We want to add a small flask for growing cells that stick to a surface: the 25 cm² size, clear, single-use and sterile, with a vented screw cap. Labs get through these by the boxful, so plan on 3 million a year. It has to cost us no more than 40 cents, bagged and sterile. Resin is a big part of that, so aim for 20 g or less.

The flask lies flat for days in a humid 37 °C incubator, usually in a stack that mustn't slide apart. Gas has to get in and out with the cap tight, while microbes and liquid don't. The flat growth area must be 25 cm² within 5%. With 7.5 mL of medium in, the liquid should stay at least 2 mm below the neck opening. People look at the cells from below on an inverted microscope, so keep them within 3 mm of the stage. They also stand the flask on end to fill it and read the volume, from 5 to 40 mL, true to 5%. It shouldn't tip on a 10° slope either way up. A 10 mL pipette, about 10 mm across, must reach the far end of the floor, and the flask should pour cleanly.

Lying down with its cap on, keep it within 110 mm long, 55 wide and 38 high. Gloved hands pinch it across the broad faces with up to 50 N. They'll do the cap up to about 0.5 N m; it should open with 0.4 or less and be off within two turns. It mustn't leak on its side with 40 mL in. Expect 4 to 60 °C in storage and use, and wipes with 70% ethanol on the outside.

---

**What the flask has to do in two positions**

Lying flat, it needs a clear, level floor close to the stage, and a neck that stays above the medium. Standing, it needs a stable base and a readable scale. The loads are a 50 N pinch on floor and cover, and 0.5 N m on the cap. At 3 million a year and 40 cents, the plastic pieces must come from multi-cavity moulds and join without screws or glue.

**Body: where to put the seam**

1. *An open tray with a cover on top.* Blow moulding would give a seamless body, but no polished core would form the inside of the floor, and its thickness would vary under the microscope. A separate floor plate could be flat, but its seam would lie under medium for days. So floor and walls are one moulding, 75 x 49 mm at the rim, and the seam is at the top.

2. *A six-sided plan.* A plain rectangle at the full 55 mm width would need a floor of only 49 x 51 mm. Its front corners would reach 16 mm to each side of a 17 mm bore and hold liquid back when poured. Instead, the sides run straight for 45.5 mm and then close in to a 25 mm front. Inside the corner radii, the flat floor is 43.1 x 42.0 mm plus a tapering part 20.9 mm long, from 43.1 to 26.1 mm wide: 25.3 cm².

3. *Polystyrene.* It is clear, cheap, and takes a plasma treatment to which cells attach. Polycarbonate is tougher but dearer, and the 40 cents decides against it. Polystyrene can't be autoclaved, so the bagged flask is irradiated.

4. *1.2 mm walls, 1.5 mm floor and cover.* I estimate 24 MPa in the broad faces under the pinch. Bending stress goes with the inverse square of thickness, so 1.2 mm faces would see 24 x (1.5/1.2)² = 38 MPa, too near the strength of polystyrene. The thicker faces cost mass.

**Neck: dry when lying, open to a pipette**

5. *A ramp from floor to bore.* It rises at 35° and steepens to 55° just before the bore, which it meets without a step, 5.7 mm above the floor. 7.5 mL stands about 2.8 mm deep, which leaves 2.9 mm.

6. *A neck canted 13° upward.* Its axis meets the floor 8 mm from the rear wall, so a pipette goes almost straight to the far end. A level neck would carry it in 14.7 mm above the floor, and it would have to lean on the bore to get down. The cant also drains drops back. The bore is 17 mm at the root and 18 mm at the mouth.

7. *The neck as a second shot.* Over the neck's 20.8 mm, the cant shifts the bore by 20.8 x sin 13° = 4.7 mm, so a core pin drawn square to the front can't form it. An angled pin would mould tray and neck in one, but the moulds I'm planning for draw only along square axes. So the neck is moulded onto the warm tray, in the same resin and in a mould set to its own axis. It fills a tapered port in the front wall and laps onto the outside. The port's bond is about π x 19.1 x 1.2 = 72 mm², so 0.5 N m shears it at 500 / (72 x 9.5) = 0.7 MPa.

**Cap: tight to liquid, open to gas**

8. *A two-start thread, 22 mm across, 3 mm pitch.* It is 9 mm long. One start would take three turns; two take one and a half. The lead angle is about 5°, so friction holds the cap.

9. *A moulded lip instead of a gasket.* A gasket is one more piece to buy and fit. The cap is HDPE, softer than the neck, and carries a free lip 0.8 mm thick and 3.5 mm long. Its 17.7 mm edge rides down a 7° cone to a diameter of 17.45 mm. The 0.25 mm squeeze builds up over 0.125 / tan 7° = 1.0 mm, or the last 60° of turn. I estimate 100 N between lip and neck; at a friction of 0.2 that drags 100 x 0.2 x 8.7 = 174 N mm.

10. *A bead as the stop.* A 0.2 mm bead under the roof lands on the neck's rim. It ends the travel and seals a second time, whatever the diameters.

11. *A membrane under six slots.* A 0.22 µm PTFE disc passes gas and stops microbes and water. Its edge is welded to a raised ring. A space 0.5 mm deep above it lets nearly the whole 10 mm free face breathe, and the bars between the slots keep fingers off.

**Standing, stacking and reading**

12. *Feet 0.7 mm high.* With the 1.5 mm floor, they put the cells 2.2 mm above the stage and keep the optical face off the bench. In a stack they sit inside a 0.5 mm rim on the next cover, with 0.4 mm of play a side.

13. *Two runners on the rear wall.* The wall has draft, and without them the upright flask would lean about 2.5° on its flange. They come out level with the flange's edge.

14. *A scale on both narrow sides.* 40 mL stands 36 mm up, below the shoulders, so the section is constant and 5 mL is always 4.25 mm. Bare lines would have to be counted, so the tens carry numbers 2.6 mm high. They are moulded with the lines, as printing would add a step to every flask.

**Making it**

- Tray: injection moulded in a polished tool. It has 1° of draft toward the open top; side jaws form the scale, a rear slide the runners and a pin the port. The gate is under the ramp, off the growth floor, where the underside is 3 mm above the bench. Its pip is trimmed to 1 mm, as one longer than 3 mm would stand below the feet.
- Neck: second shot, in halves that part through its axis and form the thread. A block inside the tray backs the wall.
- Cover: injection moulded in a plain two-plate tool, gated in a dimple on the outside.
- Cap: injection moulded with a centre gate and an unscrewing core. Eight notches in its mouth hold it while the core turns.
- Bought: the membrane disc, 11.8 x 0.2 mm, on an HDPE backing that welds to the cap.

**Putting it together**

1. Mould the tray, then the neck onto it while it is warm.
2. Plasma treat the floor while the tray is open.
3. Set the cover on; three ribs centre it. Weld it ultrasonically all round. Its ridge melts 0.35 mm, giving 0.108 mm² of melt for 0.081 mm² of free groove, so the groove fills and the rest closes the lands.
4. Test the body by pressure decay through the neck.
5. Weld the membrane into the cap from inside, then screw the cap on to a set torque.
6. Bag and irradiate.

**Check against the brief**

- Growth area: met, 25.3 cm².
- Medium below the neck: met, 2.9 mm at 7.5 mL. At 12.5 mL only about 1 mm is left, so that is the most it should hold lying down.
- Cells above the stage: met, 2.2 mm.
- Scale: met as drawn; corner radii and the cover's rib take under 1% at 5 mL. There 5% is only 0.2 mm of height, so moulded flasks are to be checked with weighed water. The tens are numbered on both sides.
- Pipette and pouring: the pipette is met, with a 17 mm bore at the narrowest; pouring is to be tested.
- Size: met, 98.3 x 49 x 33.8 mm, the last at the top of the cap.
- Mass: missed, 22 g against 20. The thicker floor and cover cause it. They need their thickness for the pinch, so before moulds are cut the 2 g must come out of the tray's side walls and the cap. How thin these can go has to be worked out, as thinner walls fill less easily and hold the broad faces less stiffly. The model doesn't have this change yet: its side walls and cap are still at their full thickness.
- 10° slope: met. Upright, with the centre of gravity taken at half length and 13 mm from the cover's edge, it tips at atan(13/49) = 15°; lying, the base is far wider for its height.
- Stacking: met; the rim stops sliding, though only weight holds the stack down.
- 50 N pinch: to be tested; 24 MPa is an estimate.
- Cap: one and a half turns, met. Opening torque is estimated at 0.3 N m, to be tested. A cap 0.2 mm too large would nearly double the lip's force, so the lip's edge is held to 17.7 ± 0.1 mm. At the upper limit, with the neck at size, the lip drags 140 x 0.2 x 8.7 = 244 N mm, which brings the estimate to 0.37 N m. A bore 0.05 mm too small would add 20 x 0.2 x 8.7 = 35 N mm and pass the 0.4 limit, so the neck's cone needs a tolerance of its own, still to be set.
- Leaks, gas exchange and sterility: to be tested, the membrane after irradiation, which weakens PTFE.
- 4 to 60 °C and ethanol: polystyrene softens only at about 90 °C, but HDPE relaxes under a lasting squeeze, so the lip has to be leak-tested after storage at 60 °C; ethanol on the stressed neck is to be tested.
- 40 cents: not costed; resin, moulding, membrane, assembly, bagging and irradiation have to be added up before release. Polystyrene, the moulded lip and welded joints serve it; the second shot works against it.
- Neck joint: its bond is untried and has to be proved by twisting sample necks to 0.5 N m, and it is a seam that one moulding would avoid. With an angled slide available, tray and neck should be one piece.

design.py (build123d, millimetres) builds the pieces and their assembly, and ends with product, the parts list, where each made piece names the folder of its shop programs. Its other words: bodies: what moves as one, the first standing still; joins: how the copies of a body hold; joints: a tree, each at 0 in the pose drawn; holds_by: the pair that keeps a setting, or hand, or load; stops: copies that meet at the end of a range; order: each copy with the way it comes from, and how far; show: about six seconds of the product at work; comes_out: pulls right out; yearly: how many are made in a year; spec: the ratings, loads, sizes and flows of such a product.

FILE: design.py
"""25 cm² cell culture flask with a canted neck and a vented screw cap."""
from math import cos, radians, sin, tan

from build123d import *


# Tray, drawn lying flat: x across, y from the rear wall to the neck, z up from the feet
WIDTH, LENGTH, HEIGHT = 49, 75, 30.5
SHOULDER_Y, FRONT_WIDTH, CORNER_R = 45.5, 25, 1.5
WALL, DRAFT, INSIDE_R = 1.2, 1, 0.6
PANEL = 1.5  # floor, ramp and cover, which bear a hand's pinch
FLANGE_OUT, FLANGE_T = 0.7, 0.8
FOOT_H, FOOT_W = 0.7, 0.9
SIDE_GAPS, REAR_GAP, FRONT_GAP = [(14.5, 31.5), (51, 63.5)], 22, 10.5  # between the feet: air passes under a stacked flask
RAMP_Y, RAMP_ANGLE = 66.5, 35
SILL_ANGLE = 55  # the ramp's top end rises into the bore without a step
RUNNER_X, RUNNER_W = 19.5, 1.2
RIDGE_Y, RIDGE_W, RIDGE_H, RIDGE_LEAN = 73, 0.8, 0.3, 4
TICK_W, TICK_DEPTH, TICK_FROM_RIM = 0.4, 0.2, 3.2
TICKS = {4: (5, 15, 25, 35), 5.5: (10, 20, 30, 40), 10.5: (7.5, 12.5)}  # length of the line: mL
FIGURE_W, NUMBER_FROM_RIM = 1.1, 11.4  # the tens are numbered
STROKES = {"0": [(1, 0), (-1, 0), (0.5, 0.5), (0.5, -0.5), (-0.5, 0.5), (-0.5, -0.5)], "1": [(0.5, -0.5), (-0.5, -0.5)],
           "2": [(1, 0), (0.5, -0.5), (0, 0), (-0.5, 0.5), (-1, 0)], "3": [(1, 0), (0.5, -0.5), (0, 0), (-0.5, -0.5), (-1, 0)],
           "4": [(0.5, 0.5), (0, 0), (0.5, -0.5), (-0.5, -0.5)]}  # the middle of each stroke, up and left of the figure's centre, in figure widths

# Neck, with z = 0 where its axis meets the outside of the front wall, and +y toward the floor
NECK_Z, CANT, NECK_L, NECK_D = 16.9, 13, 20.8, 20
PORT_D, PORT_DROP, PORT_TAPER = 19.4, 0.3, 15
BORE_D, BORE_LEAD, BORE_DRAFT = 18, 0.5, 0.5  # at the mouth
SEAT_TAPER, SEAT_PAST = 7, 0.6  # the cone in the bore on which the cap's lip seals, and how far it runs past the lip's edge
THREAD_D, PITCH, STARTS, TURNS, THREAD_START = 22, 3, 2, 1.5, 2.5

# Cover, with z = 0 on the tray's rim
STACK_H, STACK_W, STACK_LEAD, RIB_DRAFT = 0.5, 0.8, 30, 5
RIB_L, RIB_W, RIB_IN, RIB_OUT, RIB_PLAY = 10, 0.8, 1.2, 0.3, 0.1
GATE_Y, DIMPLE_D, DIMPLE_DEPTH, PIP_D = 67, 4.4, 0.2, 1.2
EJECTOR_D, EJECTOR_DEPTH, EJECTORS = 3.2, 0.1, [(20.5, 4), (20.5, 44.5), (9.5, 71)]
SEAM_IN, GROOVE_W, GROOVE_DEPTH = 1, 1, 0.25  # weld groove
DIRECTOR_W, DIRECTOR_H, DIRECTOR_ANGLE = 0.8, 0.6, 60  # energy director: its melt fills the groove, and a quarter of it is left to close both lands

# Cap, with z = 0 at its mouth
CAP_D, CAP_H, ROOF, BAND_H, CAP_DRAFT = 26, 16.5, 1.2, 1.5, 1.2
FLUTES, FLUTE_DEPTH, CREST_D, BEVEL_H, TOP_D = 25, 0.35, 25.8, 1.6, 23.2
RING_D, RING_LIP, BOSS_D, BOSS_DROP, BOSS_R = 16.2, 0.4, 13.6, 0.4, 0.9
RING_DEPTH, FOLD_T, FOLD_DRAFT = 3, 0.8, 2  # the groove's walls fold down into the neck, clear of its bore
LIP_D, LIP_L, LIP_T, LIP_LEAD = 17.7, 3.5, 0.8, 0.3  # the seal: a free lip that hangs from the fold
LIP_TIGHT = 0.25  # the lip's edge is this much larger than its seat in the bore, and presses on it with about 100 N
BEAD_D, BEAD_W, BEAD_H = 19.2, 0.3, 0.2  # second seal and stop: a bead under the roof lands on the neck's rim
MOUTH_D = 22.8  # lead-in to the thread
NOTCHES, NOTCH_W, NOTCH_IN, NOTCH_H = 8, 1.5, 0.8, 0.5  # in the mouth: the mould holds the cap by them while its core unscrews
SLOTS, SLOT_W, SLOT_PATH = 6, 1, [(1.7, 41), (3.2, 15), (5, 0)]  # radius, angle
VENT_D, SUPPORT_D, SUPPORT_W = 9.8, 5.8, 0.6  # the circle on which the slots end, and the ring under them that backs the membrane
MARK_AT, MARK_L, MARK_W, MARK_DEPTH = 9.7, 1.8, 0.3, 0.1
MEMBRANE_D, MEMBRANE_T = 11.8, 0.2
WELD_W, WELD_H = 0.6, 0.2  # the raised ring to which the membrane is heat-sealed
VENT_T, PLENUM_D, PLENUM_H = 1, 10, 0.5  # the slotted roof, and the room under it through which the membrane's whole face breathes
CAP_TURN = 152  # where the cap comes tight

LEAN = tan(radians(DRAFT))
RIM_Z = HEIGHT - STACK_H - PANEL
FLOOR_Z = FOOT_H + PANEL
FRONT = Plane((0, LENGTH - FLANGE_OUT - LEAN * (RIM_Z - NECK_Z), NECK_Z), x_dir=(1, 0, 0), z_dir=(0, 1, -LEAN))
NECK = Plane(FRONT.origin, x_dir=(1, 0, 0), z_dir=(0, cos(radians(CANT)), sin(radians(CANT))))
TO_NECK = NECK.location.inverse()
LEAD = STARTS * PITCH
THREAD_END = THREAD_START + TURNS * LEAD
ROOF_Z = CAP_H - ROOF
STOP_Z = ROOF_Z - BEAD_H
FOLD_Z = CAP_H - RING_DEPTH - FOLD_T
LIP_Z = FOLD_Z - LIP_L
BOSS_Z = CAP_H - BOSS_DROP
MEMBRANE_Z = BOSS_Z - VENT_T - PLENUM_H
SEAT_SLOPE = tan(radians(SEAT_TAPER))
SEAL_Z = NECK_L - STOP_Z + LIP_Z + LIP_LEAD  # along the neck, where the lip's edge seals
THROAT_R = (LIP_D - LIP_TIGHT) / 2 - SEAT_PAST * SEAT_SLOPE
ROOT_BORE_R = THROAT_R - (SEAL_Z + NECK_D / 4) * tan(radians(BORE_DRAFT))
SILL = Axis(NECK.from_local_coords((0, ROOT_BORE_R, 0)), NECK.z_dir).intersect(FRONT.offset(-WALL))  # the bore's lowest point


def outline(inset, z, radius=CORNER_R):
    """The six-sided plan of the body at height z, set in from the flange's edge."""
    side = [(WIDTH / 2, 0), (WIDTH / 2, SHOULDER_Y), (FRONT_WIDTH / 2, LENGTH)]
    with BuildSketch() as plan:
        Polygon(*side, *[(-x, y) for x, y in reversed(side)], align=None)
        if inset:
            offset(amount=-inset, kind=Kind.INTERSECTION)
        fillet(plan.vertices(), radius)
    return plan.face().moved(Pos(Z=z))


def bead(inset, width, z, height, taper):
    """A rib that runs all round the plan and narrows as it leaves z."""
    slope = abs(height) * tan(radians(taper))
    with BuildPart() as rib:
        extrude(outline(inset, z), height, taper=taper)
        extrude(outline(inset + width - slope, z + height, INSIDE_R + slope), -height, taper=taper, mode=Mode.SUBTRACT)
    return rib.part


def under_floor(lift):
    """All that lies below the underside of floor and ramp, lifted by so much."""
    z, start = FOOT_H + lift, RAMP_Y - lift * tan(radians(RAMP_ANGLE / 2))
    with BuildPart() as below:
        with BuildSketch(Plane.YZ):
            Polygon((0, -WALL), (LENGTH, -WALL), (LENGTH, z + (LENGTH - start) * tan(radians(RAMP_ANGLE))), (start, z), (0, z), align=None)
        extrude(amount=WIDTH / 2, both=True)
    return below.part


def chamber():
    """The room for the culture."""
    with BuildPart() as room:
        extrude(outline(FLANGE_OUT + WALL, RIM_Z, 2 * INSIDE_R), -RIM_Z, taper=DRAFT)
        add(under_floor(PANEL), mode=Mode.SUBTRACT)
        split(bisect_by=Plane(SILL).rotated((SILL_ANGLE, 0, 0)))
        fillet([edge for edge in room.edges() if edge.bounding_box().max.Z < NECK_Z], INSIDE_R)
    return room.part


def port():
    """The tapered hole through the front wall, which the neck's root lines."""
    with BuildPart() as hole:
        with BuildSketch(FRONT):
            with Locations((0, PORT_DROP)):
                Circle(PORT_D / 2)
        extrude(amount=-2 * WALL, taper=PORT_TAPER)
    return hole.part


def level(ml):
    """The height of so many mL in the upright flask."""
    depth = RIM_Z - FLOOR_Z
    inset = FLANGE_OUT + WALL + LEAN * depth / 2
    return inset + 1000 * ml / ((WIDTH - 2 * inset) * depth)


def make_tray():
    with BuildPart() as tray:
        # Walls and weld flange
        extrude(outline(FLANGE_OUT, RIM_Z), -RIM_Z, taper=DRAFT)
        extrude(outline(0, RIM_Z), -FLANGE_T)
        # The walls run on below the floor as feet, and below the ramp as a skirt
        with BuildPart(mode=Mode.SUBTRACT):
            extrude(outline(FLANGE_OUT + LEAN * RIM_Z + FOOT_W, 0, INSIDE_R), NECK_Z, taper=DRAFT)
            add(under_floor(0), mode=Mode.INTERSECT)
        with BuildSketch():
            for start, end in SIDE_GAPS:
                with Locations((0, (start + end) / 2)):
                    Rectangle(WIDTH, end - start)
            Rectangle(REAR_GAP, LENGTH / 4)
            with Locations((0, LENGTH)):
                Rectangle(FRONT_GAP, LENGTH / 4)
        extrude(amount=FOOT_H, mode=Mode.SUBTRACT)
        # Runners level with the flange, on which the flask stands upright
        with Locations((-RUNNER_X, 0, FOOT_H), (RUNNER_X, 0, FOOT_H)):
            Box(RUNNER_W, FLANGE_OUT + WALL, RIM_Z - FLANGE_T - FOOT_H, align=(Align.CENTER, Align.MIN, Align.MIN))
        # A low ridge on each shoulder
        with BuildPart():
            extrude(outline(FLANGE_OUT - RIDGE_H, RIM_Z), NECK_Z - RIM_Z, taper=DRAFT)
            with Locations((0, RIDGE_Y, NECK_Z)):
                Box(WIDTH, RIDGE_W, 2 * HEIGHT, rotation=(RIDGE_LEAN, 0, 0), mode=Mode.INTERSECT)
        # Inside, port for the neck, and weld groove
        add([chamber(), port()], mode=Mode.SUBTRACT)
        add(bead(SEAM_IN - GROOVE_W / 2, GROOVE_W, RIM_Z, -GROOVE_DEPTH, RIB_DRAFT), mode=Mode.SUBTRACT)
        # Graduation on both side walls
        with BuildSketch(Plane((WIDTH / 2 - FLANGE_OUT, 0, RIM_Z), x_dir=(0, 1, 0), z_dir=(1, 0, -LEAN))):
            for length, volumes in TICKS.items():
                with Locations([(level(ml), -TICK_FROM_RIM - length / 2) for ml in volumes]):
                    Rectangle(TICK_W, length)
        ticks = extrude(amount=-TICK_DEPTH, mode=Mode.SUBTRACT)
        mirror(ticks, Plane.YZ, mode=Mode.SUBTRACT)
        # Numbers beside the tens, drawn on each side so that both read upright
        for side in (-1, 1):
            with BuildSketch(Plane((side * (WIDTH / 2 - FLANGE_OUT), 0, RIM_Z), x_dir=(0, 1, 0), z_dir=(side, 0, -LEAN))):
                for ml in TICKS[5.5]:
                    for place, figure in zip((1, -1), str(ml)):
                        for up, left in STROKES[figure]:
                            with Locations((level(ml) + FIGURE_W * up, FIGURE_W * (left + place) - side * NUMBER_FROM_RIM)):
                                Rectangle(*((FIGURE_W + TICK_W, TICK_W) if left else (TICK_W, FIGURE_W + TICK_W)))
            extrude(amount=-TICK_DEPTH, mode=Mode.SUBTRACT)
    return tray.part


def bore():
    """The way through the neck: a lead-in, the mouth, the cone for the cap's lip, then draft."""
    r, throat, end = BORE_D / 2, SEAL_Z - SEAT_PAST, -NECK_D / 4
    with BuildPart() as way:
        with BuildSketch(Plane.YZ):
            Polygon((0, end), (ROOT_BORE_R, end), (THROAT_R, throat), (r, throat + (r - THROAT_R) / SEAT_SLOPE), (r, NECK_L - BORE_LEAD),
                    (r + BORE_LEAD / 2, NECK_L), (0, NECK_L), align=None)
        revolve()
    return way.part


def make_neck():
    root, crest, end = NECK_D / 2, THREAD_D / 2, -NECK_D / 4
    low, high, flank = NECK_L - THREAD_END, NECK_L - THREAD_START, (crest - root) / 2
    with BuildPart() as neck:
        with BuildSketch(Plane.YZ):
            Polygon((0, end), (root, end), (root, low - flank), (crest, low), (crest, high), (root, high + flank), (root, NECK_L), (0, NECK_L), align=None)
        revolve()
        # The root lies on the front wall, fills the port, and ends flush with the chamber
        split(bisect_by=Plane(TO_NECK * FRONT.location))
        add(TO_NECK * port())
        add([TO_NECK * chamber(), bore()], mode=Mode.SUBTRACT)
    return neck.part


def make_cover():
    with BuildPart() as cover:
        extrude(outline(0, 0), PANEL)
        # The next flask's feet nest inside this rim. The welding horn bears on the same land as they do, over the energy director and the wall
        extrude(outline(0, PANEL), STACK_H, taper=RIB_DRAFT)
        extrude(outline(STACK_W - STACK_H * tan(radians(STACK_LEAD)), PANEL + STACK_H, 2 * INSIDE_R), -STACK_H, taper=STACK_LEAD, mode=Mode.SUBTRACT)
        # Energy director: its tip melts on the floor of the tray's groove and flows into the groove; drawn as moulded
        add(bead(SEAM_IN - DIRECTOR_W / 2, DIRECTOR_W, 0, -DIRECTOR_H, DIRECTOR_ANGLE / 2))
        # Three short ribs stand out of both faces; inside, they centre the cover on the rear wall and the shoulders
        rear, _, _, *shoulders, _ = outline(FLANGE_OUT + WALL + RIB_PLAY + RIB_W / 2, 0).edges().filter_by(GeomType.LINE).sort_by(Axis.Y)
        with BuildSketch() as ribs:
            for line in (rear, *shoulders):
                with Locations(line.center()):
                    RectangleRounded(RIB_L, RIB_W, RIB_W / 4, rotation=Vector(1, 0).get_signed_angle(line % 0, Vector(0, 0, 1)))
        extrude(amount=-RIB_IN, taper=RIB_DRAFT)
        extrude(ribs.sketch, PANEL + RIB_OUT)
        # The gate lies in a dimple outside, over a low pad that keeps the wall even; the ejectors mark the inside
        with Locations((0, GATE_Y)):
            Cylinder(DIMPLE_D / 2, 2 * DIMPLE_DEPTH)
        with BuildSketch(Plane.XY.offset(PANEL)):
            with Locations((0, GATE_Y)):
                Circle(DIMPLE_D / 2)
                Circle(PIP_D / 2, mode=Mode.SUBTRACT)
        extrude(amount=-DIMPLE_DEPTH, mode=Mode.SUBTRACT)
        with Locations([(side * x, y) for x, y in EJECTORS for side in (-1, 1)]):
            Cylinder(EJECTOR_D / 2, 2 * EJECTOR_DEPTH, mode=Mode.SUBTRACT)
    return cover.part


def polar(radius, angle):
    return Vector(radius, 0).rotate(Axis.Z, angle)


def fluted(d, z):
    """The cap's scalloped section at height z, d across its crests."""
    step = 360 / FLUTES
    with BuildSketch() as section:
        with BuildLine():
            for i in range(FLUTES):
                ThreePointArc(polar(d / 2, i * step), polar(d / 2 - FLUTE_DEPTH, (i + 0.5) * step), polar(d / 2, (i + 1) * step))
        make_face()
    return section.face().moved(Pos(Z=z))


def cap_hollow():
    """The inside of the cap, from the mouth inward: thread, roof with its bead, sealing lip, fold, and the membrane's seat. Nothing is undercut but the thread."""
    lip, well, vent, ceiling = LIP_D / 2, BOSS_D / 2 - FOLD_T, PLENUM_D / 2, MEMBRANE_Z + PLENUM_H
    with BuildPart() as hollow:
        with BuildSketch(Plane.XZ) as section:
            Polygon((0, 0), (MOUTH_D / 2, 0), (THREAD_D / 2, STOP_Z - THREAD_END), (THREAD_D / 2, ROOF_Z),
                    (RING_D / 2 + FOLD_T, ROOF_Z), (lip, FOLD_Z), (lip, LIP_Z + LIP_LEAD), (lip - LIP_LEAD / 2, LIP_Z), (lip - LIP_T, LIP_Z),
                    (lip - LIP_T - LEAN * LIP_L, FOLD_Z), (well + (MEMBRANE_Z - FOLD_Z) * tan(radians(FOLD_DRAFT)), FOLD_Z), (well, MEMBRANE_Z + WELD_H),
                    (vent + WELD_W, MEMBRANE_Z + WELD_H), (vent + WELD_W, MEMBRANE_Z), (vent, MEMBRANE_Z), (vent, ceiling), (0, ceiling), align=None)
            fillet([v for v in section.vertices() if v.X < lip - LIP_T and abs(v.Y - FOLD_Z) < LIP_LEAD], RING_LIP)
            fillet(section.vertices().group_by(Axis.Y)[-1], BEAD_H)
            with Locations((BEAD_D / 2, ROOF_Z)):
                Trapezoid(BEAD_W + 2 * BEAD_H, BEAD_H, 45, rotation=180, align=(Align.CENTER, Align.MIN), mode=Mode.SUBTRACT)
            with Locations((SUPPORT_D / 2, ceiling)):
                Rectangle(SUPPORT_W, PLENUM_H, align=(Align.CENTER, Align.MAX), mode=Mode.SUBTRACT)
        revolve()
    return hollow.part


def make_cap():
    with BuildPart() as cap:
        # Fluted skirt with a bevelled top, and the plain band at the mouth
        bevel_z, lean = CAP_H - BEVEL_H, tan(radians(CAP_DRAFT))
        loft([fluted(CREST_D, BAND_H), fluted(CREST_D - 2 * lean * (bevel_z - BAND_H), bevel_z), fluted(TOP_D, CAP_H)], ruled=True)
        with BuildSketch(Plane.XZ):
            band = CAP_D / 2 - lean * BAND_H
            Polygon((0, 0), (CAP_D / 2, 0), (band, BAND_H), (band - ROOF, BAND_H + ROOF), (0, BAND_H + ROOF), align=None)
        revolve()
        # Ring groove round the vent boss
        floor, slope = CAP_H - RING_DEPTH, RING_DEPTH * tan(radians(FOLD_DRAFT))
        with BuildSketch(Plane.XZ) as groove:
            Polygon((0, BOSS_Z), (BOSS_D / 2, BOSS_Z), (BOSS_D / 2 + slope, floor), (RING_D / 2 - slope, floor), (RING_D / 2, CAP_H),
                    (CAP_D / 2, CAP_H), (CAP_D / 2, CAP_H + ROOF), (0, CAP_H + ROOF), align=None)
            fillet(groove.vertices().sort_by(Axis.X)[3:6], RING_LIP)
            fillet(groove.vertices().sort_by(Axis.X)[2], BOSS_R)
        revolve(mode=Mode.SUBTRACT)
        add(cap_hollow(), mode=Mode.SUBTRACT)
        with PolarLocations(MOUTH_D / 2, NOTCHES):
            Box(2 * NOTCH_IN, NOTCH_W, 2 * NOTCH_H, mode=Mode.SUBTRACT)
        # Vent slots, gate dimple and two index marks
        with BuildSketch(Plane.XY.offset(BOSS_Z)):
            with BuildLine(mode=Mode.PRIVATE) as path:
                ThreePointArc(*[polar(*point) for point in SLOT_PATH])
            with PolarLocations(0, SLOTS):
                SlotArc(path.edge(), SLOT_W)
            Circle(VENT_D / 2, mode=Mode.INTERSECT)
        extrude(amount=-VENT_T, mode=Mode.SUBTRACT)
        with Locations((0, 0, BOSS_Z)):
            Hole(PIP_D / 2, DIMPLE_DEPTH)
        with Locations((-MARK_AT, 0, CAP_H), (MARK_AT, 0, CAP_H)):
            Box(MARK_L, MARK_W, 2 * MARK_DEPTH, mode=Mode.SUBTRACT)
    return cap.part


def make_membrane():
    with BuildPart() as disc:
        Cylinder(MEMBRANE_D / 2, MEMBRANE_T, align=(Align.CENTER, Align.CENTER, Align.MAX))
    return disc.part


UPRIGHT = Location((0, HEIGHT, 0), (90, 0, 0))
ON_NECK = UPRIGHT * NECK.location * Location((0, 0, NECK_L - STOP_Z), (0, 0, CAP_TURN))

if __name__ == "__main__":
    assembly = Compound(children=[
        UPRIGHT * make_tray(),  # Tray-1
        UPRIGHT * NECK.location * make_neck(),  # Neck-1
        UPRIGHT * Pos(Z=RIM_Z) * make_cover(),  # Cover-1
        ON_NECK * make_cap(),  # Cap-1
        ON_NECK * Pos(Z=MEMBRANE_Z) * make_membrane(),  # Membrane-1
    ])


def at_cap(x, y, z):
    return list((ON_NECK * Pos(x, y, z)).position)


AXIS = list(Plane(ON_NECK).z_dir)
OPEN = 360 * TURNS
SEALED = round(360 * LIP_TIGHT / 2 / SEAT_SLOPE / LEAD)  # the turn over which the lip rides down its cone
ON_FLUTES = at_cap(CREST_D / 2, 0, CAP_H / 2)
ON_SIDE = [WIDTH / 2 - FLANGE_OUT, HEIGHT / 2, 3 * SHOULDER_Y / 4]
NECK_THREAD = {"male": True, "d": THREAD_D, "pitch": PITCH, "starts": STARTS, "from": [0, 0, NECK_L - THREAD_START], "to": [0, 0, NECK_L - THREAD_END]}
CAP_THREAD = {"male": False, "d": THREAD_D, "pitch": PITCH, "starts": STARTS, "from": [0, 0, STOP_Z - THREAD_END], "to": [0, 0, STOP_Z]}

product = {
    "name": "25 cm² vented cell culture flask",
    "yearly": 3000000,
    "pieces": {
        "Tray": {"folder": "tray", "material": "PS medical", "finish": "clear"},
        "Neck": {"folder": "neck", "material": "PS medical", "finish": "clear", "threads": [NECK_THREAD]},
        "Cover": {"folder": "cover", "material": "PS medical", "finish": "clear"},
        "Cap": {"folder": "cap", "material": "HDPE", "finish": "#d8142a plastic", "threads": [CAP_THREAD]},
        "Membrane": {"bought": f"hydrophobic vent membrane disc {MEMBRANE_D} x {MEMBRANE_T}, 0.22 µm PTFE on a weldable HDPE backing",
                     "material": "PTFE", "finish": "white plastic", "grams": 0.02},
    },
    "bodies": {"flask": ["Tray-1", "Neck-1", "Cover-1"], "cap": ["Cap-1", "Membrane-1"]},
    "joins": [["Neck-1", "Tray-1", "overmould"],  # polystyrene shot onto polystyrene
              ["Cover-1", "Tray-1", "weld"],  # ultrasonic, all round
              ["Membrane-1", "Cap-1", "weld"]],  # heat-sealed by its edge
    "joints": [{"name": "cap", "type": "screw", "on": "flask", "moves": "cap", "at": at_cap(0, 0, STOP_Z), "axis": AXIS,
                "pitch": LEAD, "starts": STARTS, "range": [0, OPEN], "comes_out": True, "holds_by": ["Cap-1", "Neck-1"]}],
    "stops": [{"joint": "cap", "at": 0, "between": ["Cap-1", "Neck-1"]}],
    "order": [{"put": ["Tray-1"]},
              {"put": ["Neck-1"], "from": list(Plane(UPRIGHT * FRONT.location).z_dir), "travel": 10},
              {"put": ["Cover-1"], "from": [0, -1, 0], "travel": 10},
              {"group": "vent cap", "steps": [{"put": ["Cap-1"]}, {"put": ["Membrane-1"], "from": [-v for v in AXIS], "travel": CAP_H}]},
              {"put": ["@vent cap"], "from": AXIS, "travel": CAP_H}],  # screwed on over the last 9 mm
    "show": [{"move": {"cap": OPEN}, "seconds": 3}, {"move": {"cap": 0}, "seconds": 3}],
    "spec": {
        "size": [WIDTH, 34, 98], "grams": 22,
        "wetted": ["Tray-1", "Neck-1", "Cover-1", "Cap-1", "Membrane-1"], "range_c": [4, 60],
        "meets": ["water", "ethanol"],  # culture medium inside, and 70% ethanol on the outside only
        "mates": [],
        "flows": [{"of": "water", "bar": 0.01, "in": [0, HEIGHT / 2, SHOULDER_Y], "out": at_cap((NECK_D + MOUTH_D) / 4, 0, 1),
                   "open": {"cap": OPEN}, "shut": {"cap": 0}},
                  {"of": "air", "in": [0, HEIGHT / 2, SHOULDER_Y], "out": at_cap(0, 0, FOLD_Z)},
                  {"of": "air", "in": at_cap(*(polar(*SLOT_PATH[0]) + (0, 0, MEMBRANE_Z + PLENUM_H))), "out": at_cap(0, 0, CAP_H)}],
        "loads": [{"joint": "cap", "newton_metres": 0.5}, {"on": "Tray-1", "newtons": 15, "way": [-1, 0, 0], "at": ON_SIDE},
                  {"on": "Cover-1", "newtons": 50, "way": [0, 1, 0], "at": [0, STACK_H, LENGTH / 2]}],  # closing torque, a gripper's squeeze, a hand's pinch
        # Lifting, taking the loose cap off and stacking have no joint: their mate is the flask or its own cap
        "acts": [
            {"act": "lift", "mate": "cell culture flask", "grip": "Tray-1", "at": ON_SIDE, "by": ["weight"],
             "curve": [[0, 0.22], [50, 0.22]], "source": "worked"},
            {"act": "screw cap open", "joint": "cap", "from": 0, "to": OPEN, "grip": "Cap-1", "at": ON_FLUTES, "hold": "Tray-1", "by": [["Cap-1", "Neck-1"]],
             "curve": [[0, 300], [5, 180], [SEALED, 10], [OPEN, 5]], "source": "worked, from the usual closing torque"},
            {"act": "take the loose cap off along the neck", "mate": "screw cap", "grip": "Cap-1", "at": ON_FLUTES, "hold": "Tray-1", "by": ["weight"],
             "curve": [[0, 0.02], [15, 0.02]], "source": "worked"},
            {"act": "pipette in and out through the neck", "mate": "serological pipette", "hold": "Tray-1", "by": ["nothing rubs"],
             "curve": [[0, 0], [85, 0]], "source": "worked"},
            {"act": "screw cap close", "joint": "cap", "from": OPEN, "to": 0, "grip": "Cap-1", "at": ON_FLUTES, "hold": "Tray-1", "by": [["Cap-1", "Neck-1"]],
             "curve": [[OPEN, 5], [SEALED, 10], [5, 205], [0, 500]], "source": "lip drag worked at a friction of 0.2; the hand sets the peak, a usual value"},
            {"act": "lay flat on a stack, or lift out of its rim", "mate": "cell culture flask", "grip": "Tray-1", "at": ON_SIDE, "by": ["weight"],
             "curve": [[0, 0.29], [2, 0.29]], "source": "worked"},
        ],
    },
}
